Marine geophysicists need to know how well the Earth's crust and mantle conduct electricity beneath the deep ocean. They need a free-falling ocean bottom electromagnetometer. It goes over the side of a research ship, sits alone on the seabed for a year and records the magnetic field and the horizontal electric field. On an acoustic command it comes back to the surface, where the crew must find it, often at night.

The institute supplies two plastic pipes, 48 mm outside, 40 mm bore, 5.4 m long and 4 kg each. They carry the electrodes at their tips, lie at right angles and go on just before launch. It also supplies a radio beacon and a flasher, both in 42 mm tubes about 440 mm long; the beacon's aerial adds 440 mm.

The maker is a small marine instrument workshop with one welder. All tooling together may cost €10,000.

| Need | Target or limit |
|---|---|
| Depth | 6,000 m, in sea water at 2 °C |
| Sinking and rising | about 0.5 m/s |
| Recording | 12 months, one sample a minute |
| Magnetic field | three axes, 60,000 nT each way, steps of 0.01 nT |
| Magnetic axes to the frame | same within 0.5° each time it is reassembled |
| Recall | leaves the seabed within 30 min of the command, even if the recorder's supply is flat |
| Afloat, pipes on | within 10° of upright, lamp above water |
| Stowed on deck, without pipes and electrode leads | 1.7 × 0.9 × 0.8 m high |
| Mass in air at launch, without pipes | 140 kg at most |
| Lifting | twice its weight on two of four rope legs |
| Number | 12 a year |
| Cost | €60,000 to build; €600 of parts used up per dive |

## Design

## What the dive asks

At 6,000 m the pressure is 1,025 × 9.81 × 6,000 = 60 MPa. Everything that floats must survive that, and everything near the magnetic sensor must be non-magnetic, including whatever lies under it for a year.

I plan for 120 kg in air. Twice that on two rope legs is 1.2 kN upward at each eye. The legs lean about 40°, so the rope pulls with 1.5 kN; I use 1.6 kN.

## Floating, and keeping the cells away from the sensor

A 17 inch glass sphere displaces 43.3 kg of sea water and weighs 17.7 kg, so it lifts 25.6 kg. Two lift 51 kg.

| Choice | Loses because | Taken |
|---|---|---|
| One sphere | the cells would sit about 0.2 m from the magnetic head; at 0.68 m a dipole's field is over 30 times weaker | two spheres, 644 mm apart |
| Spheres stacked | two hat pairs of 494 mm make 988 mm, over the 800 mm limit | side by side |
| Stainless frame | its 1.67 litres of angle weigh 5.8 kg more than titanium, 57 N off the lift | titanium grade 2 |
| Concrete ballast | 39 kg in water needs 68 kg in air, which makes the lander 145 kg | lead, 43 kg |
| Steel ballast | magnetic, about 0.5 m from the sensor all year | lead |
| Motor latch | a shaft seal at 60 MPa, and magnets on board | corroding wire link |

The lead weighs 42.8 × (1 − 1.025/11.3) = 38.9 kg in water, or 382 N. I estimate that this splits into 175 N down with the ballast and about 210 N up without it.

## Letting go without a motor

The slab hangs by an eye on a hook. A nut draws it up against four seats through a rubber spring of 215 N/mm. Squeezed 4 mm, the spring holds 860 N, twice the slab's weight. A landing at 0.5 m/s brings 0.5 × √(215,000 × 43) = 1,520 N. With the preload that makes 382 + √(1,520² + (860 − 382)²) = 1,975 N, so the hook sees 2.0 kN.

A 2 kN link carrying that directly would have almost no margin. So the load hangs 40 mm beside the hook's pivot, and the link pulls on a 105 mm lever with an effective arm of 87 mm. It carries 860 × 40/87 = 395 N at rest and 910 N in the landing, a margin of 2.2.

The eye bears 43 mm below the pivot. With a friction of 0.3 there, the opening moment is 40/(0.3 × 43), about three times the friction. The hook can swing 30°; the eye slips off at 17°.

On command, 0.7 A flows from the link through the sea to a cathode, and the bared wire parts in about 15 minutes. In air no current flows, but a link can be cut or changed on deck, so a ball lock pin 1.5 mm behind the lever guards the crew. It slides freely while the link holds and jams if it does not. It is drawn before launch.

## Frame

Rails, posts and cross members are all 40 × 40 × 3 mm angle, 940 × 570 mm over the frame. The section modulus is 1,240 mm³. If one side takes the whole lift, the two rails share 1.2 kN over a 240 mm panel: 600 × 120 = 72 N·m, or 58 MPa against a yield of 275 MPa.

The lifting eyes need more. A 3 mm flange, spread over 40 mm, would see 1,230 × 18/60 = 370 MPa, so an 8 mm pad is welded under each eye.

The feet are 3 mm sheet, bent to 8 mm inside, just over 2.5 thicknesses.

## Holding the magnetic axes

Glass shrinks at depth, so each sphere rides in its hat on rubber hoses, which cannot fix its heading. A keel bonded under the glass carries two pins, 142 mm apart, that enter holes with 0.3 mm play: 0.12°. The flange bolts have 1 mm of play in the hat and 1 mm in the rail. On them alone the hat could shift 1 mm each way at 264 mm from its middle: another 0.22°, and two assemblies could differ by 2 × 0.34 = 0.68°. So a 10 mm dowel in each upper rail enters a slot in the sensor sphere's lower hat, again with 0.3 mm play: 0.3/528, or 0.03°. The slots run along the line between the dowels, because 20 °C of cooling shortens the HDPE there by 528 × 0.00015 × 20 = 1.6 mm. Uneven pin spacing stops the sphere going in backwards.

A 16-bit converter over 120,000 nT gives steps of 1.83 nT. So the processor backs off the main field in such steps, and the converter reads the remaining 327 nT each way in steps of 0.01 nT.

## A year on cells

In each minute the recorder takes 96 mA for 5 s and 3 mA for 55 s, or 10.75 mA on average; × 8,760 h = 94 Ah. Its packs hold 140 Ah, of which I count on 112 Ah at 2 °C. The release has its own 28 Ah: listening takes 165 µA × 8,760 h = 1.4 Ah and a burn 0.2 Ah.

## Being found

An upright beacon would break the height limit. Beacon and flasher therefore lie at 28° on deck and swing up to 60° for launch.

If the crew forgot to swing them up, the lamp would float under water. So the plate over their two lower clamps, the pipe stop, has an arm that lies across the bore of the front pipe clamp while they are stowed. The pipe goes through only once they have been swung up, and then the launch hole in the lower rail is the only one left to bolt them to.

## Pieces and how they are made

At 12 a year, stock sections and simple tools win. One forming mould makes all four hat halves, 48 a year; only their holes differ. An injection mould that size would exceed the tooling budget.

| Pieces | Material | Process |
|---|---|---|
| Rails, posts, cross members, legs | titanium grade 2 | sawn, TIG-welded, then drilled |
| Feet, brackets, hook, pipe stop | titanium grade 2 | cut from sheet or plate; feet and brackets bent |
| Hook pins, stanchions, dowels | titanium grade 2 | turned |
| Hats | HDPE, 4 mm | thermoformed, trimmed, drilled; lower hats also slotted |
| Arm clamps, cheeks, base and ring of the transducer guard | acetal | milled |
| Release plate, keels | PVC | milled |
| Seat rings, electrode sleeves | PVC | turned |
| Foot pads | PP | milled |
| Sensor pillar, table | phenolic laminate | turned, milled |
| Chassis decks | aluminium 5052 | cut from sheet |

Bought: glass, connectors, cells, fluxgate, tiltmeter, acoustic board, transducer, pinger, link and the cast lead. The lead's holes are cored, so the part lost on every dive needs no machining.

## Leads

Leads leave the upper hats through 36 mm holes. Their 22 mm connectors pass through these, so a hat lifts off once they are parted and their cable ties cut. The spheres' leads to the release bay are tied to the upper cross members, which take a snag before the plugs do. Mating the power coupling switches the recorder on.

## Assembly and service

1. Weld and drill the frame, then weld in the two dowels; fit clamps and eyes.
2. Fit the release plate and seats, then the ballast's eye bolt with the hook, safety pin and link. Fit the pinger and the two tube-clamp bolts that go in from inside the frame.
3. Build each chassis, close its sphere under vacuum and tape the seam.
4. Lay the spheres in the lower hats, with their keel pins in the holes, and bolt the hats to the upper rails.
5. Fit beacon, flasher, pipe stop and cables.
6. Lower the lander onto the ballast and draw that up.

For each dive the link and cathode are renewed with their plug, and the ballast with its eye bolt and spring.

## Check against the brief

| Target | Verdict |
|---|---|
| 6,000 m | to be tested: the glass is rated for 6,700 m, transducer and pinger for exactly 6,000 m; cable plugs, couplings, vacuum ports and electrodes need a pressure test |
| About 0.5 m/s | to be tested; the drag is estimated |
| 12 months | met, if the boards draw the planned current and the cells give the expected 112 Ah at 2 °C: 94 Ah needed |
| Field range and step | to be tested: the sensor is rated for 60,000 nT and 0.01 nT, but the boards' circuits are still to be designed |
| Axes within 0.5° | to be tested: while the sensor's chassis stays screwed together, keel pins and dowels allow 0.12 + 0.03 = 0.15° of heading each way, so two assemblies can differ by 0.3°. That leaves 0.2° for the rubber chassis mounts and for the sphere's tilt on its hoses; what they add has to be measured before the first is built |
| Recall in 30 min | to be tested; the link is rated at 15 min, on its own supply |
| Within 10°, lamp clear | to be tested; estimated 6° with a 2.2 kg lead trim weight under the sensor sphere, and 35 mm clear |
| Deck size | met: 1.52 × 0.74 × 0.70 m, within 1.7 × 0.9 × 0.8 m |
| 140 kg | met on the estimate of 120 kg; weigh the first |
| Lifting | to be tested with a proof pull |
| 12 a year, tooling limit | not costed; one hat mould and stock sections serve them, but the mould has yet to be quoted |
| €60,000 and €600 per dive | not costed; stock angle, the plain link and the cored casting serve them; a priced parts list is needed before release |

Still open:

- There is one link and no second release. It needs a second link in series with its own burn output, unless the institute agrees to the risk.
- Beacon and flasher have their own cells, about 0.35 m from the magnetic sensor at launch; any steady field of theirs must be calibrated out. If measurement shows that it varies, they must move to the battery end.
- While rising, the drag of the rear pipe may heel the lander 35 to 40°; it levels at the surface. The rising speed at that heel has to be worked out.
- The head's screws leave up to 0.36° of play at each end of its pillar, so its axes must be calibrated against the keel pins after assembly. The fluxgate's own screws, in 4.5 mm holes, leave another 0.5° each way. Two builds of the head can differ by 4 × 0.36 + 2 × 0.5 = 2.4°, over the 0.5° limit, so each end of the pillar must get two dowel pins, and the table an edge that locates the fluxgate; none of these are in the model yet.
- The pipe stop bars the pipe only while beacon and flasher are stowed; if they are left loose between their two bolt holes, the crew has to see it. Its arm must be widened to bar the pipe through the 32° of swing until just before the launch position, where it must clear the bore.

design.py (build123d, millimetres) builds the pieces and their assembly, and ends with product, the parts list, where each made piece names the folder of its shop programs. Its other words: bodies: what moves as one, the first standing still; joins: how the copies of a body hold; joints: a tree, each at 0 in the pose drawn; after: joints that move first; holds_by: the pair that keeps a setting, or hand, or load; stops: copies that meet at the end of a range; followers: pushed along until they touch; cables: drawn only; order: each copy with the way it comes from, and how far; show: about six seconds of the product at work; comes_out: pulls right out; beside: lies by the product; yearly: how many are made in a year; spec: the ratings, loads, sizes and flows of such a product; tools: tool points with their payload. Part 1 of 3:

FILE: design.py
"""Two-sphere ocean bottom electromagnetometer, as it stands on deck with its dipole arms off."""

import math

from build123d import *


# ---- Frame: welded titanium angle, non-magnetic and proof against sea water
ANGLE, ANGLE_T = 40, 3
RAIL_L, FRAME_W = 934, 570
UPPER_Z, LOWER_Z = 395, 200  # top faces of the rails
GAUGE = 21  # from the heel of an angle to its line of holes
SHEET = 3.04
SHEET_BEND_R = 8  # inside, as ASTM B265 asks of titanium grade 2
BAY_X = 150  # inner faces of the four middle posts
CORNER_X = 448  # legs, lifting eyes and outer arm clamps
LEG_W, LEG_T = 35, 8
EYE_PAD, EYE_PAD_T = 36, 7.94  # stiffens the rail under each lifting eye
SIDE_Y = FRAME_W / 2
END_X = RAIL_L / 2
POST_L = UPPER_Z - ANGLE - LOWER_Z
POST_Z = LOWER_Z + POST_L / 2
CROSS_L = FRAME_W - 2 * ANGLE_T
LEG_L = LOWER_Z - ANGLE_T

# ---- Tapered feet, each with an insulating pad behind its window
FOOT_H = LOWER_Z - ANGLE
FOOT_SOLE, FOOT_LEAN = 106, 18
FOOT_FLANGE, FOOT_BEND_R, FOOT_WINDOW_R = 36, SHEET_BEND_R, 4
FOOT_FLANGE_GAP = 1  # under the rail: the side flanges end on the lower cross members, and are welded to them
PAD_T, PAD_INSET, PAD_TOP = 10, 16, 190
PAD_BOLT_INSET, PAD_BOLT_Z = 28, (45, 140, LOWER_Z - GAUGE)  # the top pair goes through the rail

# ---- Hard hats
HAT_X = 322
HAT_WALL = 4
HAT_R, HAT_H = 225.5, 243  # inside
CROWN_R, CROWN_DRAFT = 148, 3  # inside, at the top
CROWN_EDGE_R, NECK_R, BRIM_R = 18, 45, 10  # inside
FLANGE_TIP, FLANGE_TIP_W, FLANGE_CORNER_R = 284, 140, 10
FLANGE_BOLT_R = SIDE_Y - GAUGE
FLANGE_BOLT_PITCH = 35
DOWEL_D, DOWEL_L, DOWEL_SLOT = 10, 6.5, 14  # in the rails, for the sensor sphere's heading; the slots let the hat shrink between them
CABLE_HOLE_D, CABLE_HOLE_Z, CABLE_HOLE_REACH = 36, 199, 20
CROWN_HOLE = (0, 55)
DRAIN_D, DRAIN_R = 12, 45
VENT_R = 110
EQUATOR = UPPER_Z + HAT_WALL
CROWN_TOP = HAT_H + HAT_WALL
CROSS_X = HAT_X - FLANGE_BOLT_R + GAUGE  # heels of the upper cross members
SHIM_L, SHIM_W = 110, 30

# ---- Glass spheres, 17 inch, and what passes through them
GLASS_R, GLASS_WALL = 216, 14
BORE_R = GLASS_R - GLASS_WALL
PORT_FLAT, PORT_HOLE = 215, 11.5  # ground flats for 7/16-20 UNF bulkhead connectors
PORT_TILT, PORT_TURNS = 30, (-45, -135, 45)
STEM_D, STEM_PITCH, STEM_L = 11.11, 1.27, 36
PORT_FLANGE_D, PORT_FLANGE_T = 25, 3
BULKHEAD_HEX, BULKHEAD_HEX_TOP, BULKHEAD_HEAD_D, BULKHEAD_TOP = 19, 9, 15.5, 27
LOCK_THREAD_D, LOCK_PITCH, LOCK_THREAD_TOP, LOCK_D, LOCK_LIP = 20, 1.5, 14, 25, 2.5  # a captive sleeve screws each plug down on its connector
PLUG_COLLAR_D, PLUG_COLLAR_T, PLUG_NECK_D, PLUG_NECK_TOP = 19.6, 2, 17.5, 18.7
PLUG_D, PLUG_BORE, PLUG_TOP, PLUG_STUB_D, PLUG_STUB_Z, PLUG_STUB_L = 22, 15, 33, 12, 25, 22
SEAL_ID, SEAL_CORD, SEAL_GROOVE = 14, 2, 1.5
PORT_WASHER_D, PORT_WASHER_T = 28, 6
THRUST_WASHER_ID, THRUST_WASHER_T = 12, 1.5
DISC_SPRING_D, DISC_SPRING_ID, DISC_SPRING_T, DISC_SPRING_H = 25, 12.2, 1.5, 1.75  # 2.05 high when free
PORT_NUT_AF, PORT_NUT_T = 17.5, 9.5
TAPE_W, TAPE_T = 50, 3
CUSHION_R, CUSHION_ARC, HOSE_D, HOSE_WALL = 181, 340, 12, 2  # bonded to the glass, and squeezed to 9.5 by the hat
CUSHION_Z = math.sqrt(((GLASS_R + HAT_R) / 2) ** 2 - CUSHION_R**2)
GLUE = 0.1

KEEL_L, KEEL_T, KEEL_SOLE, KEEL_CORNER_R = 180, 20, 4 - HAT_H, 3
KEEL_PIN_D, KEEL_PIN_L, KEEL_PIN_DEPTH, KEEL_PIN_TIP_D, KEEL_PIN_LEAD, KEEL_PLAY = 12, 44, 20, 6, 10, 0.3
KEEL_PIN_Y = (-76, 66)
# Lead under the sensor sphere balances cells, transducer and pinger: with its arms on, the lander floats within 6 degrees of upright
TRIM, TRIM_X, TRIM_CORNER_R = (60, 150, 22), -80, 10
TRIM_BOLT_SPOTS = [(TRIM_X, y) for y in (-45, 45)]

# ---- Chassis, the same in both spheres; heights from the sphere's centre
RING_D, RING_ID, RING_TOP = 220, 140, -152
BED_T = 2  # elastic: at full depth the glass under ring and keel shrinks 0.8 a side
INDEX_D, INDEX_L, INDEX_SPOTS = 4, 6, [(0, -80), (0, 80)]  # the bonding jig sets these in line with the keel's pins
BUFFER_D, BUFFER_H, BUFFER_STUD, BUFFER_NUT, BUFFER_TAP = 20, 20, 18, 6, 20
BUFFER_SPOTS = [(x, y) for x in (-45, 45) for y in (-78, 78)]
LOWER_DECK_D, UPPER_DECK_D = 290, 390
BUMPER_NOSE, BUMPER_LIP, BUMPER_GRIP, BUMPER_R = 4, 2, 8, 3  # rubber round each deck stops the sway; 2.7 clear of the glass, which shrinks 1.65
DECK_POST_D, DECK_POST_L, DECK_POST_TAP = 12, 137, 12
DECK_POST_SPOTS = [(x, y) for x in (-70, 70) for y in (-104, 104)]
GROMMET_HOLE, GROMMET_BORE, GROMMET_D, GROMMET_LIP = 20, 15, 25, 2
GROMMET_SPOTS = [(-40, 125), (40, 125)]
LOWER_DECK_Z = RING_TOP + BUFFER_H
FLOOR_Z = LOWER_DECK_Z + SHEET
UPPER_DECK_Z = FLOOR_Z + DECK_POST_L
DECK_TOP = UPPER_DECK_Z + SHEET
DESICCANT, DESICCANT_SPOT = (36, 70, 12), (-155, 0)

# ---- Batteries
PACK, PACK_PITCH = (68, 136, 130), 68.5  # sixteen D cells; a half pack has eight
NEST, NEST_T, NEST_PLAY = (230, 184), 6, 0.5
BATTERY_PAD, BATTERY_PAD_HOLE = (200, 100, 10), 8  # squeezed to 7
JUNCTION, JUNCTION_SPOT, JUNCTION_PITCH = (63, 20, 14), (-60, -30), 15

# ---- Sensors
PILLAR_D, PILLAR_L, PILLAR_PITCH, PILLAR_TAP = 30, 100, 16, 12
PILLAR_HOLE = 4.1  # close on its screws, which clock the head
TABLE, TABLE_X, TABLE_SINK = (114, 56, 10), 21, 4.5
FLUXGATE, FLUXGATE_SPOTS = (60, 45, 45), [(x, y) for x in (-24, 24) for y in (-15, 15)]
TILTMETER, TILTMETER_X, TILTMETER_SPOTS = (36, 36, 20), 55, [(0, -12), (0, 12)]
DRIVER, DRIVER_SPOTS = (140, 90, 40), [(x, y) for x in (-60, 60) for y in (-35, 35)]
UNIT_TAP = 8
TABLE_Z = DECK_TOP + PILLAR_L

# ---- Boards
BOARD, BOARD_CORNER_R, BOARD_HOLE = (100, 80, 1.6), 3, 3.2
BOARD_HOLES = [(x, y) for x in (-45, 45) for y in (-35, 35)]
BOARD_SPOTS = {"Electric field board": (68, -58), "Processor board": (-68, -58), "Power board": (68, 58), "Magnetic board": (-68, 58),
               "Release board": (68, 58), "Acoustic board": (-68, 58)}
SOCKETS = {  # middle of each keyed socket on its board
    "Power board": {"battery": (25, 31), "fluxgate": (-20, 31), "logic": (-20, -31)},
    "Processor board": {"logic": (25, 31), "magnetic": (-20, 31), "bias": (4, 31), "electric": (25, -31), "service": (-20, -31)},
    "Electric field board": {"bus": (-24, -31), "electrodes": (18, -31)},
    "Magnetic board": {"bus": (-20, -31), "tilt": (20, -31), "fluxgate": (15, 31)},
    "Release board": {"battery": (-22, 31), "burn": (22, 31), "acoustic": (-22, -31)},
    "Acoustic board": {"release": (22, -31), "transducer": (-22, -31)}}
SOCKET_H = 8
STANDOFF_AF, STANDOFF_L, STANDOFF_STUD = 5.5, 10, 6
BOARD_Z = DECK_TOP + STANDOFF_L

# ---- Arm clamps, for 48 mm (JIS VP40) dipole pipe. Each dipole is one pipe from tip to tip:
# one runs through the four rear clamps, the other across the bay through both middle clamps, which stand 530 apart.
ARM_D, CLAMP_D, CLAMP_T, CLAMP_RISE = 48, 64, 32, 52
CLAMP_FOOT, CLAMP_LUGS, CLAMP_SLIT, CLAMP_H, CLAMP_FILLET = 40, 26, 7, 100, 6
CLAMP_BOLT_Y, CLAMP_SCREW_PITCH, CLAMP_TAP = 91, 18, 19
REAR_CLAMP_X = (-CORNER_X, -BAY_X - ANGLE / 2, BAY_X + ANGLE / 2, CORNER_X)

# ---- Release: a hook on an insulating plate, held shut by an electrolytic link
PLATE, PLATE_CORNER_R = (220, 480, 20), 6
PLATE_Z = LOWER_Z - ANGLE_T
PLATE_TOP = PLATE_Z + PLATE[2]
PLATE_BOLT_Y, LOWER_CROSS_X = 220, 103  # heels of the lower cross members, over the flanges of the feet
PLATE_BOLT_SPOTS = [(x * (LOWER_CROSS_X - GAUGE), y * PLATE_BOLT_Y) for x in (-1, 1) for y in (-1, 1)]
EYE_WINDOW, HOOK_SLOT, WINDOW_R = (54, 32), (13, 95), 5
PIVOT_Y, PIVOT_Z = -40, 237  # the load hangs 40 beside the pivot and 43 under it, and so opens the hook against three times its friction
HOOK_T, HOOK_OPEN = 7.94, 30
LEVER_L, LEVER_RISE, LEVER_ROOT, LEVER_TIP = 105, 90, 15, 10  # the link carries 395 N, and 880 N in a hard landing
SHANK_W, HEEL_DROP, TOE_REACH, TOE_T = 26, 68, 49, 8  # the eye slips off at 17 degrees
PIN_D, PIN_PLAY, PIN_HEAD_D, PIN_HEAD_T, PIN_END, PIN_LEAD = 10, 0.15, 16, 3, 3, 1  # play for a bush that swells in the sea
CLIP_GROOVE, CLIP_D, CLIP_T, CLIP_GROOVE_W = 8, 16, 1, 1.1  # DIN 6799
BUSH_D, BUSH_L, BUSH_FLANGE_D, BUSH_FLANGE_T, BUSH_LEAD = 12, 10, 18, 1, 0.8  # shut in between the cheeks
CHEEK_T, CHEEK_GAP, CHEEK_SHOULDER, CHEEK_CROWN_R, CHEEK_TAP = 15, 11, 28, 14, 18
CHEEK_SCREW_Y, CHEEK_EDGE = (-30, 70), 12  # from the pivot
STOP_AT, SAFETY_AT = 38, 40  # along the lever
SAFETY_GAP = 1.5  # behind the lever: the safety pin is free while the loaded link holds, its play taken up, and jams if it doesn't
SAFETY_D, SAFETY_HOLE, SAFETY_L, SAFETY_SHOULDER, SAFETY_HANDLE, SAFETY_BUTTON = 8, 8.1, 53, (12, 2.5), (40, 15, 15), (8, 4)  # a ball lock pin 8 x 45
SAFETY_DRAW = SAFETY_L - SAFETY_D  # so far the cheek guides it; then it comes right out
PIN_GRIP = CHEEK_GAP + 2 * CHEEK_T + 1
LINK_Y, LINK_W, LINK_T, LINK_WIRE, LINK_TAB = -200, 16, 6, 1.5, 18
LINK_POST, LINK_POST_PITCH, LINK_POST_TAP, LINK_SCREW_Z = (20, 44, 30), 26, 16, 16
CATHODE, CATHODE_T, CATHODE_BEND_R, CATHODE_SPOT, CATHODE_PITCH = (30, 44, 50), 1.52, 2, (46, -180), 24  # foot, width, height
CATHODE_HOLE_X = -20
CATHODE_TAIL, POTTING_D, POTTING_L = (8, 14), 16, 32  # the lead is welded to the tail and potted, so that no copper meets the sea
SOCKET_D, SOCKET_L, SOCKET_BODY_D, SOCKET_TAIL_D, SOCKET_LOCK_L = 22, 70, 15.5, 9, 44  # over the locking sleeve, which passes the holes in the hats
COUPLING_L = 110
P_CLIP_T, P_CLIP_W, P_CLIP_REACH, P_CLIP_END = 1.4, 12, 19, 6
CONNECTOR_SPOTS = {  # on the plate: middle, and the way from the clip's screw to it
    "Electrode socket": ((-50, -150), 0), "Burn coupling": ((58, -70), 180), "Transducer coupling": ((0, 95), 270), "Power coupling": ((0, 190), 90)}

# ---- Ballast, which hangs between the feet
# The eye bolt is hung on the pinned hook, where it turns to suit the toe, and the lander is lowered onto the slab, which lies on two chocks.
# The nut then draws the slab up against four seats, through a rubber spring that also takes the shock of a landing.
BALLAST, BALLAST_DRAFT, BALLAST_R = (200, 340, 60), 3, 20
BALLAST_TOP, TAKE_UP = 148, 12  # under the eye's collar
BALLAST_HOLE, WELL_D, WELL_L = 14, 56, 48
BALLAST_DROP = BALLAST_TOP - BALLAST[2]  # to the seabed, where it stays
SPRING_D, SPRING_BORE, SPRING_L, SPRING_FITTED = 40, 13.5, 32, 28  # 215 N/mm: 860 N, twice the slab's weight, and 1900 N in a landing at 0.5 m/s
SPRING_WASHER = (10.5, 40, 3)
SPRING_Z = BALLAST_DROP + WELL_L - SPRING_FITTED
SEAT_Y, SEAT_D, SEAT_TAP = 125, 30, 21
SEAT_SPIGOT_D, SEAT_TIP_D, SEAT_SPIGOT_L, SEAT_LEAD = 15.4, 8, 16, 13  # tapered, so that a slab that tilts as it falls can't wedge
SEAT_HOLE_D, SEAT_HOLE_L = 16, 20
SEAT_H = PLATE_Z - ANGLE_T - BALLAST_TOP
EYE_COLLAR_D, EYE_COLLAR_H, EYE_D, EYE_ID = 25, 8, 45, 25  # M10, DIN 580 and DIN 582
EYE_SHANK, EYE_NUT_TAP = 70, 10

# ---- Acoustic transducer in its guard
GUARD_X, GUARD_Z = 85, 570
GUARD_D, GUARD_ID, GUARD_BASE_T, GUARD_RING_T, GUARD_EDGE_R = 150, 110, 20, 16, 4
GUARD_ROD_R, GUARD_ROD_D, GUARD_ROD_WALL, GUARD_ROD_L = 65, 8, 1.2, 66
GUARD_CORNER_R, GUARD_STEM_HOLE, SADDLE_R = 6, 38, 160
BRACKET, BRACKET_BEND_R, BRACKET_SPREAD = (20, 20, 26), SHEET_BEND_R, 16  # foot, width, height; degrees round the hat
BRACKET_HOLE_X, BRACKET_BOLT_Z = -10, 16
TRANSDUCER_D, TRANSDUCER_H, TRANSDUCER_FOOT, TRANSDUCER_BOLT_R = 104, 72, 12, 34
TRANSDUCER_STEM_D, TRANSDUCER_STEM_L = 36, 60
STANCHION_D, STANCHION_TOP_STUD, STANCHION_LOW_STUD, STANCHION_RELIEF = 12, 19, 28, (6.2, 2.5)
TOMMY_D, TOMMY_Z = 4, 80
STANCHION_SPOTS = [(HAT_X - FLANGE_BOLT_R - GUARD_X, y) for y in (-FLANGE_BOLT_PITCH, FLANGE_BOLT_PITCH)]

# ---- Radio beacon and flasher, as they lie stowed on deck
TUBE_D, TUBE_PITCH, TUBE_SLANT, TUBE_BUTT = 42, 56, 28, 30
BEACON_L, BEACON_HEAD_L, AERIAL_L, AERIAL_D = 440, 95, 345, 9
AERIAL_STUD_D, AERIAL_STUD_L = 10, 15
FLASHER_L, LENS_L = 430, 58
LENS_THREAD_D, LENS_THREAD_L, LAMP_D = 30, 12, 16
TWIN, TWIN_SPLIT, TWIN_CORNER_R = (106, 26, 30), 1, 4  # length, depth, width of half a DIN 3015-3 twin clamp, group 5
TWIN_X, TWIN_Z, TWIN_OUTER = -BAY_X - ANGLE / 2, 268, 345  # on the post; how far along the tubes the last one sits
TWIN_RAIL_AT = (UPPER_Z - GAUGE - TWIN_Z) / math.sin(math.radians(TUBE_SLANT))
TWIN_RAIL_X = TWIN_X - TWIN_RAIL_AT * math.cos(math.radians(TUBE_SLANT))
# For launch they swing up to 60 degrees about the rail's bolt, and the lowest clamp is bolted to the lower rail: afloat, the lamp stands 35 clear
TWIN_LAUNCH_X = TWIN_RAIL_X + math.sqrt(TWIN_RAIL_AT**2 - (UPPER_Z - LOWER_Z) ** 2)
TWIN_GRIP = 2 * TWIN[1] + TWIN_SPLIT
TWIN_COVER = (102, 30, 3)
PIPE_STOP_W, PIPE_STOP_PAST = 24, 15  # its arm, and how far the centre of its round end lies beyond the middle of the pipe

# ---- Pinger with its yellow cage
PINGER_D, PINGER_L, PINGER_Y, PINGER_TOP = 70, 215, -203, 458
PINGER_CAP_D, PINGER_CAP_L, PINGER_GROOVES = 78, 46, (60, 120, 140, 160, 180)
PINGER_NECK_D, PINGER_NECK_L, PINGER_HEAD_D, PINGER_HEAD_L = 44, 12, 30, 36
CAGE_D, CAGE_WALL, CAGE_RISE, CAGE_COLLAR_D = 76, 3, 37, 52
CAGE_WINDOWS = [(-10, 10, 14), (22, 10, 13), (52, 6, 13), (90, 1, 13)]  # latitude, count, diameter
U_BOLT_D, U_BOLT_LEG, U_BOLT_THREAD = 6, 50, 22
PINGER_X = CROSS_X + PINGER_D / 2
U_BOLT_R = (PINGER_D + U_BOLT_D) / 2

# ---- On the crowns: keepers, under whose rims the leads are stowed
KEEPER_D, KEEPER_H, KEEPER_WAIST, KEEPER_RIM = 72, 26, 50, 8
KEEPER_BASE_D, KEEPER_BASE_T, KEEPER_CAP_D = 88, 10, 76
CROWN_CHAMFER = 3

# ---- Electrodes, which lie on the deck in their coiled leads until the arms go on
SLEEVE_D, SLEEVE_L, SLEEVE_NOSE_D, SLEEVE_NOSE_L, SLEEVE_BORE, SLEEVE_DEPTH = 30, 80, 20, 18, 22, 70
SLEEVE_CHAMFER, SLEEVE_WINDOW_D, SLEEVE_WINDOWS = 2, 4, (40, 52, 64)
ELEMENT_D, ELEMENT_PLUG_L, ELEMENT_TAIL_D, ELEMENT_TAIL_L = 14, 25, 13, 75
ELECTRODE_SPOTS = [(-552, -955, 172), (-558, -905, 173), (-530, -848, 178), (15, -850, 32), (55, -895, 30)]  # mouth, heading
COILS = [((-555, -895), 118), ((20, -865), 128)]  # centre, radius
HARNESS_SPOT, HARNESS_HEADING = (-350, -935), 125

# ---- Screws, nuts and washers. A screw without a lock nut goes in with a thread locker that suits plastics.
PITCH = {3: 0.5, 4: 0.7, 5: 0.8, 6: 1, 8: 1.25, 10: 1.5}
TAP_DRILL = {3: 2.5, 4: 3.3, 5: 4.2, 6: 5, 8: 6.8}
CLEAR = {4: 4.5, 5: 5.5, 6: 6.6, 8: 9, 10: 11}
HEXAGON = {5: (8, 3.5, 4.7, 6.2), 6: (10, 4, 5.2, 7), 8: (13, 5.3, 6.8, 9.2), 10: (16, 6.4, 8.4, 11.4)}  # across flats; height of head, nut and lock nut
CAP_HEAD = {4: (7, 3), 5: (8.5, 4), 6: (10, 5)}  # diameter, key
WASHER = {5: (5.3, 10), 6: (6.4, 12), 8: (8.4, 16)}
WASHER_T, THIN_WASHER_T = 1.6, 1  # M6 and M8; M5
EDGE_BREAK = 0.5
RUN_OUT = 3  # pitches of plain hole under a blind thread
POINT = 0.3  # height of a drill's point, in diameters

STANCHION_L = GUARD_Z - EQUATOR - HAT_WALL - WASHER_T
ON = (Align.CENTER, Align.CENTER, Align.MIN)
UNDER = (Align.CENTER, Align.CENTER, Align.MAX)
UP, DOWN, LEFT, RIGHT, FRONT, BACK = (0, 0, 1), (0, 0, -1), (-1, 0, 0), (1, 0, 0), (0, -1, 0), (0, 1, 0)


def polar(radius, degrees):
    return radius * math.cos(math.radians(degrees)), radius * math.sin(math.radians(degrees))


def facing(point, way, x=None):
    """The place at a point whose z axis looks that way."""
    return Location(Plane(origin=point, x_dir=x, z_dir=way))


def turned(*profile, mode=Mode.ADD):
    """Revolves a profile of (radius, z) corners about Z."""
    with BuildSketch(Plane.XZ) as section:
        Polygon(*profile, align=None)
    return revolve(section.sketch, axis=Axis.Z, mode=mode)


def hexagon(across_flats, z, height, mode=Mode.ADD):
    with BuildSketch(Plane.XY.offset(z)) as section:
        RegularPolygon(across_flats / 2, 6, major_radius=False)
    return extrude(section.sketch, amount=height, mode=mode)


def blind_thread(size, depth):
    """What drill and tap take out, from z = 0 downward."""
    core, floor = TAP_DRILL[size] / 2, depth + RUN_OUT * PITCH[size]
    with BuildPart() as hole:
        turned((0, 0), (0, -floor - 2 * POINT * core), (core, -floor), (core, -depth), (size / 2, -depth), (size / 2, 0))
    return hole.part


def blind_hole(diameter, depth):
    """What a twist drill takes out, from z = 0 downward."""
    with BuildPart() as hole:
        turned((0, 0), (0, -depth - POINT * diameter), (diameter / 2, -depth), (diameter / 2, 0))
    return hole.part


def tap(places, size, depth):
    thread = blind_thread(size, depth)
    with Locations(*places):
        add(thread, mode=Mode.SUBTRACT)


def pierce(spots, diameter):
    """Round holes in the open sketch."""
    with Locations(*spots):
        Circle(diameter / 2, mode=Mode.SUBTRACT)


def corner(sketch, point):
    return sketch.vertices().sort_by_distance((*point, 0))[0]


# ==== Frame

HAT_BOLT_X = [side * HAT_X + step for side in (-1, 1) for step in (-FLANGE_BOLT_PITCH, FLANGE_BOLT_PITCH)]
TIP_STEPS = (-FLANGE_BOLT_PITCH, 0, FLANGE_BOLT_PITCH)
CLAMP_STEPS = (-CLAMP_SCREW_PITCH / 2, CLAMP_SCREW_PITCH / 2)
# Holes in an angle: along it, from its heel, diameter. "Top" holes are in its +Z leg, "side" holes in its +Y leg.
RAIL_TOP_HOLES = [(x, GAUGE, CLEAR[10]) for x in (-CORNER_X, CORNER_X)] + [(x, GAUGE, CLEAR[8]) for x in HAT_BOLT_X]
RAIL_TOP_HOLES += [(0, ANGLE / 2 + step, CLEAR[6]) for step in CLAMP_STEPS]
FRONT_RAIL_SIDE_HOLES = [(TWIN_RAIL_X, GAUGE, CLEAR[8])]
REAR_RAIL_SIDE_HOLES = [(x + step, ANGLE / 2, CLEAR[6]) for x in REAR_CLAMP_X for step in CLAMP_STEPS]
BEACON_POST_SIDE_HOLES = [(POST_Z - TWIN_Z, ANGLE / 2, CLEAR[8])]
UPPER_CROSS_TOP_HOLES = [(y, GAUGE, CLEAR[8]) for y in TIP_STEPS]
UPPER_CROSS_SIDE_HOLES = [(PINGER_Y + side * U_BOLT_R, GAUGE, CLEAR[6]) for side in (-1, 1)]
LOWER_CROSS_TOP_HOLES = [(side * y, GAUGE, CLEAR[8]) for side in (-1, 1) for y in (SEAT_Y, PLATE_BOLT_Y)]


def angle_bar(length, top=(), side=()):
    with BuildPart() as bar:
        with BuildSketch(Plane.YZ):
            Polygon((0, 0), (ANGLE, 0), (ANGLE, ANGLE_T), (ANGLE_T, ANGLE_T), (ANGLE_T, ANGLE), (0, ANGLE), align=None)
        extrude(amount=length / 2, both=True)
        for along, out, diameter in top:
            with Locations(facing((along, 0, out), FRONT)):
                Hole(diameter / 2, ANGLE_T)
        for along, out, diameter in side:
            with Locations(facing((along, out, 0), DOWN)):
                Hole(diameter / 2, ANGLE_T)
    return bar.part


def make_front_rail():
    return angle_bar(RAIL_L, RAIL_TOP_HOLES + [(-HAT_X, GAUGE, DOWEL_D)], FRONT_RAIL_SIDE_HOLES)


def make_rear_rail():
    return angle_bar(RAIL_L, RAIL_TOP_HOLES + [(HAT_X, GAUGE, DOWEL_D)], REAR_RAIL_SIDE_HOLES)  # it stands turned round


def make_lower_rail():
    return angle_bar(RAIL_L, side=LOWER_RAIL_SIDE_HOLES)


def make_post():
    return angle_bar(POST_L)


def make_beacon_post():
    return angle_bar(POST_L, side=BEACON_POST_SIDE_HOLES)


def make_upper_cross_member():
    return angle_bar(CROSS_L, UPPER_CROSS_TOP_HOLES, UPPER_CROSS_SIDE_HOLES)


def make_lower_cross_member():
    return angle_bar(CROSS_L, LOWER_CROSS_TOP_HOLES)


def make_rail_cap():
    with BuildPart() as cap:
        with BuildSketch():
            Rectangle(ANGLE, ANGLE)
        extrude(amount=SHEET)
    return cap.part


def eye_pad_outline():
    with BuildSketch() as outline:
        Rectangle(EYE_PAD, EYE_PAD)
        fillet(outline.vertices(), 4)
    return outline.sketch


def make_eye_pad():
    outline = eye_pad_outline()
    with BuildPart() as pad:
        extrude(outline, amount=EYE_PAD_T)
        Hole(CLEAR[10] / 2)
    return pad.part


def make_leg():
    with BuildPart() as leg:
        with BuildSketch():
            Rectangle(LEG_T, LEG_W)
        extrude(amount=LEG_L)
    return leg.part


def foot_x(inset, height):
    """Half the width of the foot at that height, so far inside its slanted face."""
    lean = math.radians(FOOT_LEAN)
    return FOOT_SOLE / 2 + height * math.tan(lean) - inset / math.cos(lean)


def taper(inset, top):
    return [(-foot_x(inset, inset), inset), (foot_x(inset, inset), inset), (foot_x(inset, top), top), (-foot_x(inset, top), top)]


def foot_bend_lines():
    """Where the sole and the two side flanges leave the flat, with the flange to the right of each line."""
    low_left, low_right, top_right, top_left = (Vector(p) for p in taper(FOOT_BEND_R + SHEET, FOOT_H))
    lines = [(low_left, low_right, 3, 3), (low_right, top_right, 3, FOOT_FLANGE_GAP), (top_left, low_left, FOOT_FLANGE_GAP, 3)]
    return [(a + (b - a).normalized() * first, b - (b - a).normalized() * last) for a, b, first, last in lines]


PAD_BOLT_SPOTS = [(side * foot_x(PAD_BOLT_INSET, z), z) for z in PAD_BOLT_Z for side in (-1, 1)]
LOWER_RAIL_SIDE_HOLES = [(x, GAUGE, CLEAR[6]) for x, _ in PAD_BOLT_SPOTS[-2:]] + [(TWIN_LAUNCH_X, GAUGE, CLEAR[8])]


def foot_face():
    with BuildSketch() as face:
        Polygon(*taper(FOOT_BEND_R + SHEET, FOOT_H), align=None)
        Polygon(*taper(ANGLE, FOOT_H), align=None, mode=Mode.SUBTRACT)
        fillet([corner(face, p) for p in taper(ANGLE, FOOT_H)[:2]], FOOT_WINDOW_R)
        pierce(PAD_BOLT_SPOTS[:-2], CLEAR[6])
    return face.sketch


def flange_section(plane, thickness, radius, height, angle=90):
    """A flange bent up from the plane's origin, outward along its x."""
    outer = radius + thickness
    outside, inside = (Vector(0, outer) + polar(reach, angle - 90) for reach in (outer, radius))
    flat = polar(height - outer, angle)
    with BuildSketch(plane) as section:
        with BuildLine():
            RadiusArc((0, 0), outside, -outer)
            Polyline(outside, outside + flat, inside + flat, inside)
            RadiusArc(inside, (0, thickness), radius)
            Line((0, thickness), (0, 0))
        make_face()
    return section.sketch


def make_foot():
    face = foot_face()
    with BuildPart() as foot:
        extrude(face, amount=SHEET)
        for start, end in foot_bend_lines():
            along = (end - start).normalized()
            section = flange_section(Plane(origin=start, x_dir=along.cross(Vector(UP)), z_dir=-along), SHEET, FOOT_BEND_R, FOOT_FLANGE)
            extrude(section, amount=(end - start).length, dir=along)
    return foot.part


def pad_outline():
    with BuildSketch() as outline:
        Polygon(*taper(PAD_INSET, PAD_TOP), align=None)
        fillet(outline.vertices(), 6)
    return outline.sketch


def make_foot_pad():
    outline = pad_outline()
    with BuildPart() as pad:
        extrude(outline, amount=PAD_T)
        with Locations(*PAD_BOLT_SPOTS):
            Hole(CLEAR[6] / 2)
    return pad.part


CLAMP_SCREW_SEATS = [facing((0, 0, CLAMP_T / 2 + step), FRONT) for step in CLAMP_STEPS]


def arm_clamp_outline():
    with BuildSketch() as outline:
        Rectangle(CLAMP_FOOT, CLAMP_RISE, align=(Align.CENTER, Align.MIN))
        Rectangle(CLAMP_LUGS, CLAMP_H, align=(Align.CENTER, Align.MIN))
        with Locations((0, CLAMP_RISE)):
            Circle(CLAMP_D / 2)
        fillet(outline.vertices().filter_by_position(Axis.Y, 1, CLAMP_H - 1).filter_by_position(Axis.X, -CLAMP_FOOT / 2, CLAMP_FOOT / 2), CLAMP_FILLET)
        fillet(outline.vertices().group_by(Axis.Y)[-1], 2)
    return outline.sketch


def make_arm_clamp():
    """A slit ring on a foot; a bolt through its two lugs draws it shut on the pipe."""
    outline = arm_clamp_outline()
    with BuildPart() as clamp:
        extrude(outline, amount=CLAMP_T)
        with Locations((0, CLAMP_RISE)):
            Hole(ARM_D / 2)
            Box(CLAMP_SLIT, CLAMP_H, CLAMP_T, align=(Align.CENTER, Align.MIN, Align.MIN), mode=Mode.SUBTRACT)
        with Locations(facing((0, CLAMP_BOLT_Y, CLAMP_T / 2), RIGHT)):
            Hole(CLEAR[6] / 2, CLAMP_LUGS)
        tap(CLAMP_SCREW_SEATS, 6, CLAMP_TAP)
    return clamp.part


# ==== Hard hats

FLANGE_HOLES = [tuple(Vector(FLANGE_BOLT_R, step).rotate(Axis.Z, turn))[:2] for turn in (0, 90, 180, 270) for step in TIP_STEPS]
VENT_TURNS = (-45, 45, 135, 225)
DRAIN_SPOTS = [polar(DRAIN_R, turn) for turn in VENT_TURNS]
VENT_SPOTS = [polar(VENT_R, turn) for turn in VENT_TURNS]


def crown_radius(z, wall=HAT_WALL):
    lean = math.radians(CROWN_DRAFT)
    return CROWN_R + (HAT_H - z) * math.tan(lean) + wall / math.cos(lean)


def hat_section(wall, reach):
    """Half section of the room inside a hat, grown by a wall, on a brim of that reach."""
    top, crown = HAT_H + wall, crown_radius(HAT_H + wall, wall)
    with BuildSketch(Plane.XZ) as section:
        Circle(HAT_R + wall)
        Polygon((0, 0), (crown_radius(0, wall), 0), (crown, top), (0, top), align=None)
        Polygon((0, -20), (reach, -20), (reach, wall), (0, wall), align=None)
        Polygon((0, -20), (reach, -20), (reach, top), (0, top), align=None, mode=Mode.INTERSECT)
        fillet(corner(section, (crown, top)), CROWN_EDGE_R + wall)
        fillet(corner(section, polar(HAT_R + wall, 48)), NECK_R - wall)
        fillet(corner(section, (HAT_R + wall, wall)), BRIM_R - wall)
    return section.sketch


def flange_outline():
    with BuildSketch() as outline:
        Polygon(*[Vector(FLANGE_TIP, side * FLANGE_TIP_W / 2).rotate(Axis.Z, turn) for turn in (0, 90, 180, 270) for side in (-1, 1)], align=None)
        fillet(outline.vertices(), FLANGE_CORNER_R)
    return outline.sketch


def hat_shell():
    outside, inside, outline = hat_section(HAT_WALL, 2 * FLANGE_TIP), hat_section(0, 2 * FLANGE_TIP), flange_outline()
    with BuildPart() as shell:
        revolve(outside, axis=Axis.Z)
        revolve(inside, axis=Axis.Z, mode=Mode.SUBTRACT)
        extrude(outline, amount=CROWN_TOP + 1, both=True, mode=Mode.INTERSECT)
        with Locations(*FLANGE_HOLES):
            Hole(CLEAR[8] / 2, 2 * HAT_WALL)
    return shell.part


CABLE_HOLE_SEATS = [facing((*polar(CROWN_R + HAT_WALL, turn), CABLE_HOLE_Z), (*polar(1, turn), 0)) for turn in PORT_TURNS]
# The guard's brackets stand on its base, with their backs on the crown's slanted wall
BRACKET_Z, BRACKET_BEND = GUARD_Z + GUARD_BASE_T - EQUATOR, 90 - CROWN_DRAFT
BRACKET_R = crown_radius(BRACKET_Z) + (BRACKET_BEND_R + SHEET) * math.tan(math.radians(BRACKET_BEND / 2))
BRACKETS_ON_HAT = [Rot(0, 0, side * BRACKET_SPREAD) * Pos(BRACKET_R, 0, BRACKET_Z) * Rot(0, 0, 180) for side in (-1, 1)]
BRACKET_BACK = facing((BRACKET_R - crown_radius(BRACKET_Z + BRACKET_BOLT_Z), 0, BRACKET_BOLT_Z), Vector(LEFT).rotate(Axis.Y, CROWN_DRAFT))
BRACKET_HOLE_SEATS = [bracket * BRACKET_BACK for bracket in BRACKETS_ON_HAT]


def make_upper_hat():
    shell = hat_shell()
    with BuildPart() as hat:
        add(shell)
        with Locations(*CABLE_HOLE_SEATS):
            Hole(CABLE_HOLE_D / 2, CABLE_HOLE_REACH)
        with Locations(*BRACKET_HOLE_SEATS):
            Hole(CLEAR[6] / 2, 2 * HAT_WALL)
        with Locations((*CROWN_HOLE, CROWN_TOP)):
            Hole(CLEAR[8] / 2, 2 * HAT_WALL)
        with Locations(*[(*spot, CROWN_TOP) for spot in VENT_SPOTS]):
            Hole(CLEAR[5] / 2, 2 * HAT_WALL)  # air leaves here as the lander sinks
    return hat.part


# The lower hat is drawn crown up, and so has the keel's holes at -y
LOWER_CROWN_HOLES = [(DRAIN_SPOTS, DRAIN_D), ([(0, -y) for y in KEEL_PIN_Y], KEEL_PIN_D + KEEL_PLAY), (TRIM_BOLT_SPOTS, CLEAR[6])]


def make_lower_hat():
    shell = hat_shell()
    with BuildPart() as hat:
        add(shell)
        for spots, diameter in LOWER_CROWN_HOLES:
            with Locations(*[(*spot, CROWN_TOP) for spot in spots]):
                Hole(diameter / 2, 2 * HAT_WALL)
        with BuildSketch():
            with Locations((0, -FLANGE_BOLT_R), (0, FLANGE_BOLT_R)):
                SlotOverall(DOWEL_SLOT, DOWEL_D + KEEL_PLAY, rotation=90)
        extrude(amount=2 * HAT_WALL, both=True, mode=Mode.SUBTRACT)
    return hat.part


def make_hat_dowel():
    """Stands in the rail's flange and ends just under the upper hat."""
    with BuildPart() as dowel:
        Cylinder(DOWEL_D / 2, DOWEL_L, align=ON)
        chamfer(dowel.faces().sort_by(Axis.Z)[-1].edges(), EDGE_BREAK)
    return dowel.part


def make_cushion_hose():
    """Its open ends let it flood, and the gap between them lets the air out from under the sphere."""
    with BuildPart() as hose:
        with BuildSketch(Plane.XZ) as section:
            with Locations((CUSHION_R, 0)):
                Circle(HOSE_D / 2)
                Circle(HOSE_D / 2 - HOSE_WALL, mode=Mode.SUBTRACT)
        revolve(section.sketch, axis=Axis.Z, revolution_arc=CUSHION_ARC)
    return hose.part


def make_flange_shim():
    with BuildPart() as shim:
        with BuildSketch():
            RectangleRounded(SHIM_W, SHIM_L, 5)
            pierce([(0, y) for y in TIP_STEPS], CLEAR[8])
        extrude(amount=ANGLE_T)
    return shim.part


KEEL_PIN_SEATS = [facing((y, KEEL_SOLE, KEEL_T / 2), FRONT) for y in KEEL_PIN_Y]


def keel_outline():
    """About the sphere's centre, with x along the keel and y up."""
    with BuildSketch() as outline:
        with Locations((0, KEEL_SOLE)):
            Rectangle(KEEL_L, GLASS_R / 2, align=(Align.CENTER, Align.MIN))
        Circle(GLASS_R + BED_T, mode=Mode.SUBTRACT)
        fillet(outline.vertices().group_by(Axis.Y)[0], KEEL_CORNER_R)
    return outline.sketch


def make_keel():
    outline, socket = keel_outline(), blind_hole(KEEL_PIN_D + GLUE, KEEL_PIN_DEPTH)
    with BuildPart() as keel:
        extrude(outline, amount=KEEL_T)
        with Locations(*KEEL_PIN_SEATS):
            add(socket, mode=Mode.SUBTRACT)
    return keel.part


def make_keel_bed():
    with BuildPart() as bed:
        with BuildSketch():
            Circle(GLASS_R + BED_T)
            with Locations((0, KEEL_SOLE)):
                Rectangle(KEEL_L, GLASS_R / 2, align=(Align.CENTER, Align.MIN), mode=Mode.INTERSECT)
        extrude(amount=KEEL_T)
        with Locations((0, 0, KEEL_T / 2)):
            Sphere(GLASS_R, mode=Mode.SUBTRACT)
    return bed.part


def make_keel_pin():
    body = KEEL_PIN_D / 2
    with BuildPart() as pin:
        turned((0, 0), (body, 0), (body, KEEL_PIN_L - KEEL_PIN_LEAD), (KEEL_PIN_TIP_D / 2, KEEL_PIN_L), (0, KEEL_PIN_L))
        chamfer(pin.faces().sort_by(Axis.Z)[0].edges(), EDGE_BREAK)
    return pin.part


def make_trim_weight():
    with BuildPart() as weight:
        with BuildSketch():
            with Locations((TRIM_X, 0)):
                RectangleRounded(*TRIM[:2], TRIM_CORNER_R)
            pierce(TRIM_BOLT_SPOTS, CLEAR[6])
        extrude(amount=TRIM[2])
    return weight.part


def make_keeper_base():
    with BuildPart() as base:
        Cylinder(KEEPER_BASE_D / 2, KEEPER_BASE_T, align=ON)
        chamfer(base.edges().filter_by(GeomType.CIRCLE).sort_by(Axis.Z)[-1], CROWN_CHAMFER)
        Cylinder(KEEPER_WAIST / 2, KEEPER_H - KEEPER_RIM, align=ON)
        Hole(8 / 2)  # M8
    return base.part


def make_keeper_cap():
    with BuildPart() as cap:
        Cylinder(KEEPER_CAP_D / 2, KEEPER_RIM, align=ON)
        chamfer(cap.edges().filter_by(GeomType.CIRCLE).sort_by(Axis.Z)[-1], CROWN_CHAMFER)
        Hole(CLEAR[8] / 2)
    return cap.part


def make_cable_keeper():
    rim, waist = KEEPER_D / 2, KEEPER_WAIST / 2
    with BuildPart() as keeper:
        turned((0, 0), (waist, 0), (waist, KEEPER_H - KEEPER_RIM), (rim, KEEPER_H - KEEPER_RIM), (rim, KEEPER_H - CROWN_CHAMFER), (rim - CROWN_CHAMFER, KEEPER_H), (0, KEEPER_H))
        Hole(8 / 2)  # M8
    return keeper.part


# ==== Spheres and chassis

# On the upper hemisphere: three connectors, and the vacuum port at the pole
PORTS = [Rot(0, 0, turn) * Rot(0, PORT_TILT, 0) * Pos(0, 0, PORT_FLAT) for turn in PORT_TURNS] + [Pos(0, 0, PORT_FLAT)]


def make_lower_hemisphere():
    with BuildPart() as glass:
        Sphere(GLASS_R)
        Sphere(BORE_R, mode=Mode.SUBTRACT)
        split(bisect_by=Plane.XY, keep=Keep.BOTTOM)
    return glass.part


def make_upper_hemisphere():
    with BuildPart() as glass:
        Sphere(GLASS_R)
        Sphere(BORE_R, mode=Mode.SUBTRACT)
        split(bisect_by=Plane.XY, keep=Keep.TOP)
        with Locations(*PORTS):
            Cylinder(PORT_FLANGE_D, GLASS_WALL, align=ON, mode=Mode.SUBTRACT)
            Hole(PORT_HOLE / 2, 2 * GLASS_WALL)
    return glass.part


def make_seam_tape():
    with BuildPart() as tape:
        Sphere(GLASS_R + TAPE_T)
        Sphere(GLASS_R, mode=Mode.SUBTRACT)
        Cylinder(2 * GLASS_R, TAPE_W, mode=Mode.INTERSECT)
    return tape.part


def port_body():
    """Stem and flange that connector and vacuum port have in common, with the groove for the O-ring."""
    with BuildPart() as body:
        Cylinder(PORT_FLANGE_D / 2, PORT_FLANGE_T, align=ON)
        turned((SEAL_ID / 2, 0), (SEAL_ID / 2 + 1.35 * SEAL_CORD, 0), (SEAL_ID / 2 + 1.35 * SEAL_CORD, SEAL_GROOVE), (SEAL_ID / 2, SEAL_GROOVE), mode=Mode.SUBTRACT)
        Cylinder(STEM_D / 2, STEM_L, align=UNDER)
        chamfer(body.faces().sort_by(Axis.Z)[0].edges(), 0.8)
    return body.part


def make_bulkhead_connector():
    body = port_body()
    with BuildPart() as connector:
        add(body)
        hexagon(BULKHEAD_HEX, PORT_FLANGE_T, BULKHEAD_HEX_TOP - PORT_FLANGE_T)
        with Locations((0, 0, BULKHEAD_HEX_TOP)):
            Cylinder(LOCK_THREAD_D / 2, LOCK_THREAD_TOP - BULKHEAD_HEX_TOP, align=ON)
            Cylinder(BULKHEAD_HEAD_D / 2, BULKHEAD_TOP - BULKHEAD_HEX_TOP, align=ON)
    return connector.part


def make_vacuum_port():
    body = port_body()
    with BuildPart() as port:
        add(body)
        turned((0, PORT_FLANGE_T), (PORT_FLANGE_D / 2, PORT_FLANGE_T), (7, 7), (7, 12), (0, 12))
        hexagon(3, 12, -4, Mode.SUBTRACT)  # its own screw and O-ring close it
    return port.part


def make_locking_sleeve():
    thread, lip, shoulder = LOCK_THREAD_D / 2, PLUG_NECK_D / 2 + GLUE, LOCK_THREAD_TOP + PLUG_COLLAR_T
    with BuildPart() as sleeve:
        turned((thread, BULKHEAD_HEX_TOP + EDGE_BREAK), (LOCK_D / 2, BULKHEAD_HEX_TOP + EDGE_BREAK), (LOCK_D / 2, shoulder + LOCK_LIP), (lip, shoulder + LOCK_LIP), (lip, shoulder), (thread, shoulder))
    return sleeve.part


def make_cable_plug():
    collar, neck, shoulder = PLUG_COLLAR_D / 2, PLUG_NECK_D / 2, LOCK_THREAD_TOP + PLUG_COLLAR_T
    with BuildPart() as plug:
        turned((0, LOCK_THREAD_TOP), (collar, LOCK_THREAD_TOP), (collar, shoulder), (neck, shoulder), (neck, PLUG_NECK_TOP), (PLUG_D / 2, PLUG_NECK_TOP), (PLUG_D / 2, PLUG_TOP), (0, PLUG_TOP))
        fillet(plug.edges().filter_by(GeomType.CIRCLE).sort_by(Axis.Z)[-1], 1.5)
        with Locations(facing((0, 0, PLUG_STUB_Z), RIGHT)):
            Cylinder(PLUG_STUB_D / 2, PLUG_STUB_L, align=ON)
        Hole(PLUG_BORE / 2, BULKHEAD_TOP)
    return plug.part


def domed(diameter, thickness, radius):
    """A disc whose upper face is part of a sphere, with its pole at the origin."""
    with BuildPart() as disc:
        Cylinder(diameter / 2, thickness, align=UNDER)
        with Locations((0, 0, -radius)):
            Sphere(radius, mode=Mode.INTERSECT)
    return disc.part


def make_port_washer():
    """Spreads the nut's load over the inside of the glass."""
    disc = domed(PORT_WASHER_D, PORT_WASHER_T, BORE_R)
    with BuildPart() as washer:
        add(disc)
        Hole(PORT_HOLE / 2)
    return washer.part


def make_disc_spring():
    cone = DISC_SPRING_H - DISC_SPRING_T
    with BuildPart() as disc:
        turned((DISC_SPRING_D / 2, 0), (DISC_SPRING_D / 2, DISC_SPRING_T), (DISC_SPRING_ID / 2, DISC_SPRING_H), (DISC_SPRING_ID / 2, cone))
    return disc.part


def make_port_nut():
    with BuildPart() as nut:
        hexagon(PORT_NUT_AF, 0, PORT_NUT_T)
        Hole(STEM_D / 2)
    return nut.part


def make_sealant_bed():
    with BuildPart() as bed:
        Sphere(BORE_R)
        Sphere(BORE_R - BED_T, mode=Mode.SUBTRACT)
        Cylinder(RING_D / 2, 2 * BORE_R, align=UNDER, mode=Mode.INTERSECT)
        Hole(RING_ID / 2, 2 * BORE_R)
    return bed.part


def make_seat_ring():
    """Its origin is the sphere's centre."""
    index = blind_hole(INDEX_D, INDEX_L)
    with BuildPart() as ring:
        with Locations((0, 0, RING_TOP)):
            Cylinder(RING_D / 2, BORE_R, align=UNDER)
        Sphere(BORE_R - BED_T, mode=Mode.INTERSECT)
        Hole(RING_ID / 2, 2 * BORE_R)
        tap([(*spot, RING_TOP) for spot in BUFFER_SPOTS], 6, BUFFER_TAP)
        with Locations(*[(*spot, RING_TOP) for spot in INDEX_SPOTS]):
            add(index, mode=Mode.SUBTRACT)
    return ring.part


def make_rubber_buffer():
    with BuildPart() as buffer:
        Cylinder(BUFFER_D / 2, BUFFER_H, align=ON)
        Cylinder(6 / 2, BUFFER_STUD, align=UNDER)
        with Locations((0, 0, BUFFER_H)):
            Hole(6 / 2, BUFFER_NUT)
    return buffer.part


def make_lower_deck():
    with BuildPart() as deck:
        with BuildSketch():
            Circle(LOWER_DECK_D / 2)
            pierce(BUFFER_SPOTS, CLEAR[6])
            pierce(DECK_POST_SPOTS, CLEAR[5])
            pierce(DRIVER_SPOTS, CLEAR[4])
        extrude(amount=SHEET)
    return deck.part


def deck_bumper(diameter):
    """A strip of U section, pushed on round a deck's edge."""
    with BuildPart() as bumper:
        with BuildSketch(Plane.XZ) as section:
            with Locations((diameter / 2 - BUMPER_GRIP, SHEET / 2)):
                Rectangle(BUMPER_GRIP + BUMPER_NOSE, SHEET + 2 * BUMPER_LIP, align=(Align.MIN, Align.CENTER))
                fillet(section.vertices().group_by(Axis.X)[-1], BUMPER_R)
                Rectangle(BUMPER_GRIP, SHEET, align=(Align.MIN, Align.CENTER), mode=Mode.SUBTRACT)
        revolve(section.sketch, axis=Axis.Z)
    return bumper.part


def board_holes(*boards):
    return [(BOARD_SPOTS[board][0] + x, BOARD_SPOTS[board][1] + y) for board in boards for x, y in BOARD_HOLES]


LOGGER_BOARDS = ("Power board", "Processor board", "Electric field board", "Magnetic board")
RELEASE_BOARDS = ("Release board", "Acoustic board")
PILLAR_SPOTS = [(-PILLAR_PITCH / 2, 0), (PILLAR_PITCH / 2, 0)]


def upper_deck_blank():
    with BuildSketch() as blank:
        Circle(UPPER_DECK_D / 2)
        pierce(DECK_POST_SPOTS, CLEAR[5])
        pierce(GROMMET_SPOTS, GROMMET_HOLE)
    return blank.sketch


def make_upper_deck():
    blank = upper_deck_blank()
    with BuildPart() as deck:
        extrude(blank, amount=SHEET)
        with Locations(*board_holes(*LOGGER_BOARDS)):
            Hole(3 / 2)  # M3
        with Locations(*PILLAR_SPOTS):
            Hole(PILLAR_HOLE / 2)
    return deck.part


def make_deck_post():
    with BuildPart() as post:
        Cylinder(DECK_POST_D / 2, DECK_POST_L, align=ON)
        chamfer(post.edges().filter_by(GeomType.CIRCLE), EDGE_BREAK)
        tap([facing((0, 0, 0), DOWN), facing((0, 0, DECK_POST_L), UP)], 5, DECK_POST_TAP)
    return post.part


def make_grommet():
    lip, waist, bore = GROMMET_D / 2, GROMMET_HOLE / 2, GROMMET_BORE / 2
    with BuildPart() as grommet:
        turned((bore, -GROMMET_LIP), (lip, -GROMMET_LIP), (lip, 0), (waist, 0), (waist, SHEET), (lip, SHEET), (lip, SHEET + GROMMET_LIP), (bore, SHEET + GROMMET_LIP))
        fillet(grommet.edges().filter_by(GeomType.CIRCLE).group_by(SortBy.RADIUS)[-1], 0.4 * GROMMET_LIP)
    return grommet.part


def make_battery_nest():
    length, width = 2 * PACK_PITCH + PACK[0] + 2 * NEST_PLAY, PACK[1] + 2 * NEST_PLAY
    with BuildPart() as nest:
        with BuildSketch():
            RectangleRounded(*NEST, 30)
            RectangleRounded(length, width, 10, mode=Mode.SUBTRACT)
            pierce(BUFFER_SPOTS, CLEAR[6])
        extrude(amount=NEST_T)
    return nest.part


def make_battery_pad():
    with BuildPart() as pad:
        with BuildSketch():
            RectangleRounded(*BATTERY_PAD[:2], 5)
            pierce([(x, y) for x, y in board_holes(*RELEASE_BOARDS) if 2 * abs(x) < BATTERY_PAD[0] and 2 * y < BATTERY_PAD[1]], BATTERY_PAD_HOLE)  # for the standoffs' studs
        extrude(amount=BATTERY_PAD[2])
    return pad.part


def block(size, corner_r, tapped=()):
    """A bought unit in a plain case, with M4 holes in its underside."""
    with BuildPart() as case:
        with BuildSketch():
            RectangleRounded(*size[:2], corner_r)
        extrude(amount=size[2])
        for spot in tapped:
            with Locations(spot):
                Hole(4 / 2, UNIT_TAP)
    return case.part


def make_battery_pack():
    return block(PACK, 16)


def make_half_pack():
    return block((PACK[0], PACK[1] / 2, PACK[2]), 16)


def make_battery_junction():
    return block(JUNCTION, 2)


def make_desiccant():
    return block(DESICCANT, 6)


def make_fluxgate():
    return block(FLUXGATE, 2, FLUXGATE_SPOTS)


def make_tiltmeter():
    return block(TILTMETER, 2, TILTMETER_SPOTS)


def make_fluxgate_driver():
    return block(DRIVER, 4, DRIVER_SPOTS)


PILLAR_SEATS = [facing((*spot, z), way) for z, way in ((0, DOWN), (PILLAR_L, UP)) for spot in PILLAR_SPOTS]
SENSOR_SPOTS = FLUXGATE_SPOTS + [(TILTMETER_X + x, y) for x, y in TILTMETER_SPOTS]
TABLE_SINK_D = 8


def make_sensor_pillar():
    with BuildPart() as pillar:
        Cylinder(PILLAR_D / 2, PILLAR_L, align=ON)
        chamfer(pillar.edges().filter_by(GeomType.CIRCLE), EDGE_BREAK)
        tap(PILLAR_SEATS, 4, PILLAR_TAP)
    return pillar.part

def make_sensor_table():
    with BuildPart() as table:
        with BuildSketch():
            with Locations((TABLE_X, 0)):
                RectangleRounded(*TABLE[:2], 6)
            pierce(SENSOR_SPOTS, CLEAR[4])
        extrude(amount=TABLE[2])
        with Locations(*[(*spot, TABLE[2]) for spot in PILLAR_SPOTS]):
            CounterBoreHole(PILLAR_HOLE / 2, TABLE_SINK_D / 2, TABLE_SINK)
    return table.part


def bare_board():
    with BuildPart() as board:
        with BuildSketch():
            RectangleRounded(*BOARD[:2], BOARD_CORNER_R)
            pierce(BOARD_HOLES, BOARD_HOLE)
        extrude(amount=BOARD[2])
    return board.part


def make_power_board():
    return bare_board()


def make_processor_board():
    return bare_board()


def make_electric_field_board():
    return bare_board()


def make_magnetic_board():
    return bare_board()


def make_release_board():
    return bare_board()


def make_acoustic_board():
    bare = bare_board()
    with BuildPart() as board:
        add(bare)
        with Locations((0, 0, BOARD[2])):
            with Locations((-15, 5)):
                Box(46, 40, 10, align=ON)  # screened receiver
            with Locations((26, 8)):
                Cylinder(13, 18, align=ON)  # output transformer
            with Locations(*SOCKETS["Acoustic board"].values()):
                Box(12, 6, SOCKET_H, align=ON)
    return board.part


def make_standoff():
    with BuildPart() as standoff:
        hexagon(STANDOFF_AF, 0, STANDOFF_L)
        Cylinder(3 / 2, STANDOFF_STUD, align=UNDER)
        with Locations((0, 0, STANDOFF_L)):
            Hole(3 / 2, STANDOFF_STUD)
    return standoff.part


# ==== Release and ballast. Hook and cheeks are drawn about the pivot, with x toward the back and y up.

def on_lever(along, up, opened=0):
    return tuple(Vector(-along, up).rotate(Axis.Z, -LEVER_RISE - opened))[:2]


def lever_half(along):
    return LEVER_ROOT - along * (LEVER_ROOT - LEVER_TIP) / LEVER_L


LINK_HOLE = on_lever(LEVER_L, 0)
LINK_HEAD = Vector(-HOOK_T / 2, PIVOT_Y + LINK_HOLE[0], PIVOT_Z + LINK_HOLE[1])
LINK_FOOT = Vector(-HOOK_T / 2, LINK_Y, PLATE_TOP + LINK_SCREW_Z)
STOP = on_lever(STOP_AT, lever_half(STOP_AT) + PIN_D / 2, HOOK_OPEN)
SAFETY = on_lever(SAFETY_AT, lever_half(SAFETY_AT) + SAFETY_D / 2 + SAFETY_GAP)
# The ballast's eye bears on the two upper edges of the toe
TOE_TOP = BALLAST_TOP + TAKE_UP + EYE_D / 2 + math.sqrt((EYE_ID / 2) ** 2 - (HOOK_T / 2) ** 2) - PIVOT_Z
CHEEK_X = (CHEEK_GAP + CHEEK_T) / 2
CHEEK_SPOTS = [(side * CHEEK_X, PIVOT_Y + y) for side in (-1, 1) for y in CHEEK_SCREW_Y]
LINK_POST_X = (LINK_POST[0] - HOOK_T) / 2
LINK_POST_SPOTS = [(0, -LINK_POST_PITCH / 2), (0, LINK_POST_PITCH / 2)]
CATHODE_SPOTS = [(CATHODE_HOLE_X, -CATHODE_PITCH / 2), (CATHODE_HOLE_X, CATHODE_PITCH / 2)]
SEAT_SPOTS = [(x, math.copysign(SEAT_Y, y)) for x, y in PLATE_BOLT_SPOTS]
PLATE_POST_SPOTS = [(LINK_POST_X + x, LINK_Y + y) for x, y in LINK_POST_SPOTS]
P_CLIP_SPOTS = [tuple(Vector(spot) - polar(P_CLIP_REACH, turn))[:2] for spot, turn in CONNECTOR_SPOTS.values()]
PLATE_TAPPED_SPOTS = [(CATHODE_SPOT[0] - x, CATHODE_SPOT[1] - y) for x, y in CATHODE_SPOTS] + P_CLIP_SPOTS


def make_release_plate():
    with BuildPart() as plate:
        with BuildSketch():
            RectangleRounded(*PLATE[:2], PLATE_CORNER_R)
            RectangleRounded(*EYE_WINDOW, WINDOW_R, mode=Mode.SUBTRACT)
            RectangleRounded(*HOOK_SLOT, WINDOW_R, align=(Align.CENTER, Align.MAX), mode=Mode.SUBTRACT)
            pierce(PLATE_BOLT_SPOTS + SEAT_SPOTS, CLEAR[8])
            pierce(CHEEK_SPOTS + PLATE_POST_SPOTS, CLEAR[6])
            pierce(PLATE_TAPPED_SPOTS, 5)  # M5
        extrude(amount=PLATE[2])
    return plate.part


def hook_outline():
    tip = LEVER_L + LEVER_TIP + 1
    corners = [(on_lever(0, LEVER_ROOT), 40), (on_lever(tip, lever_half(tip)), 7), (on_lever(tip, -lever_half(tip)), 7),
               (on_lever(0, -LEVER_ROOT), 40), ((-SHANK_W / 2, -HEEL_DROP), 12), ((TOE_REACH, TOE_TOP - TOE_T), 4),
               ((TOE_REACH, TOE_TOP), 2), ((SHANK_W / 2, TOE_TOP), 5)]
    with BuildSketch() as outline:
        Polygon(*[point for point, _ in corners], align=None)
        for point, radius in corners:
            fillet(corner(outline, point), radius)
    return outline.sketch


def make_hook():
    outline = hook_outline()
    with BuildPart() as hook:
        extrude(outline, amount=HOOK_T)
        Hole(BUSH_D / 2)  # H7
        with Locations(LINK_HOLE):
            Hole(CLEAR[6] / 2)
    return hook.part


def make_hook_bush():
    with BuildPart() as bush:
        Cylinder(BUSH_FLANGE_D / 2, BUSH_FLANGE_T, align=ON)
        Cylinder(BUSH_D / 2, BUSH_L - BUSH_FLANGE_T, align=UNDER)
        chamfer(bush.faces().sort_by(Axis.Z)[0].edges(), BUSH_LEAD / 2)
        Hole(PIN_D / 2)
    return bush.part


CHEEK_SEATS = [facing((y, PLATE_TOP - PIVOT_Z, CHEEK_T / 2), FRONT) for y in CHEEK_SCREW_Y]
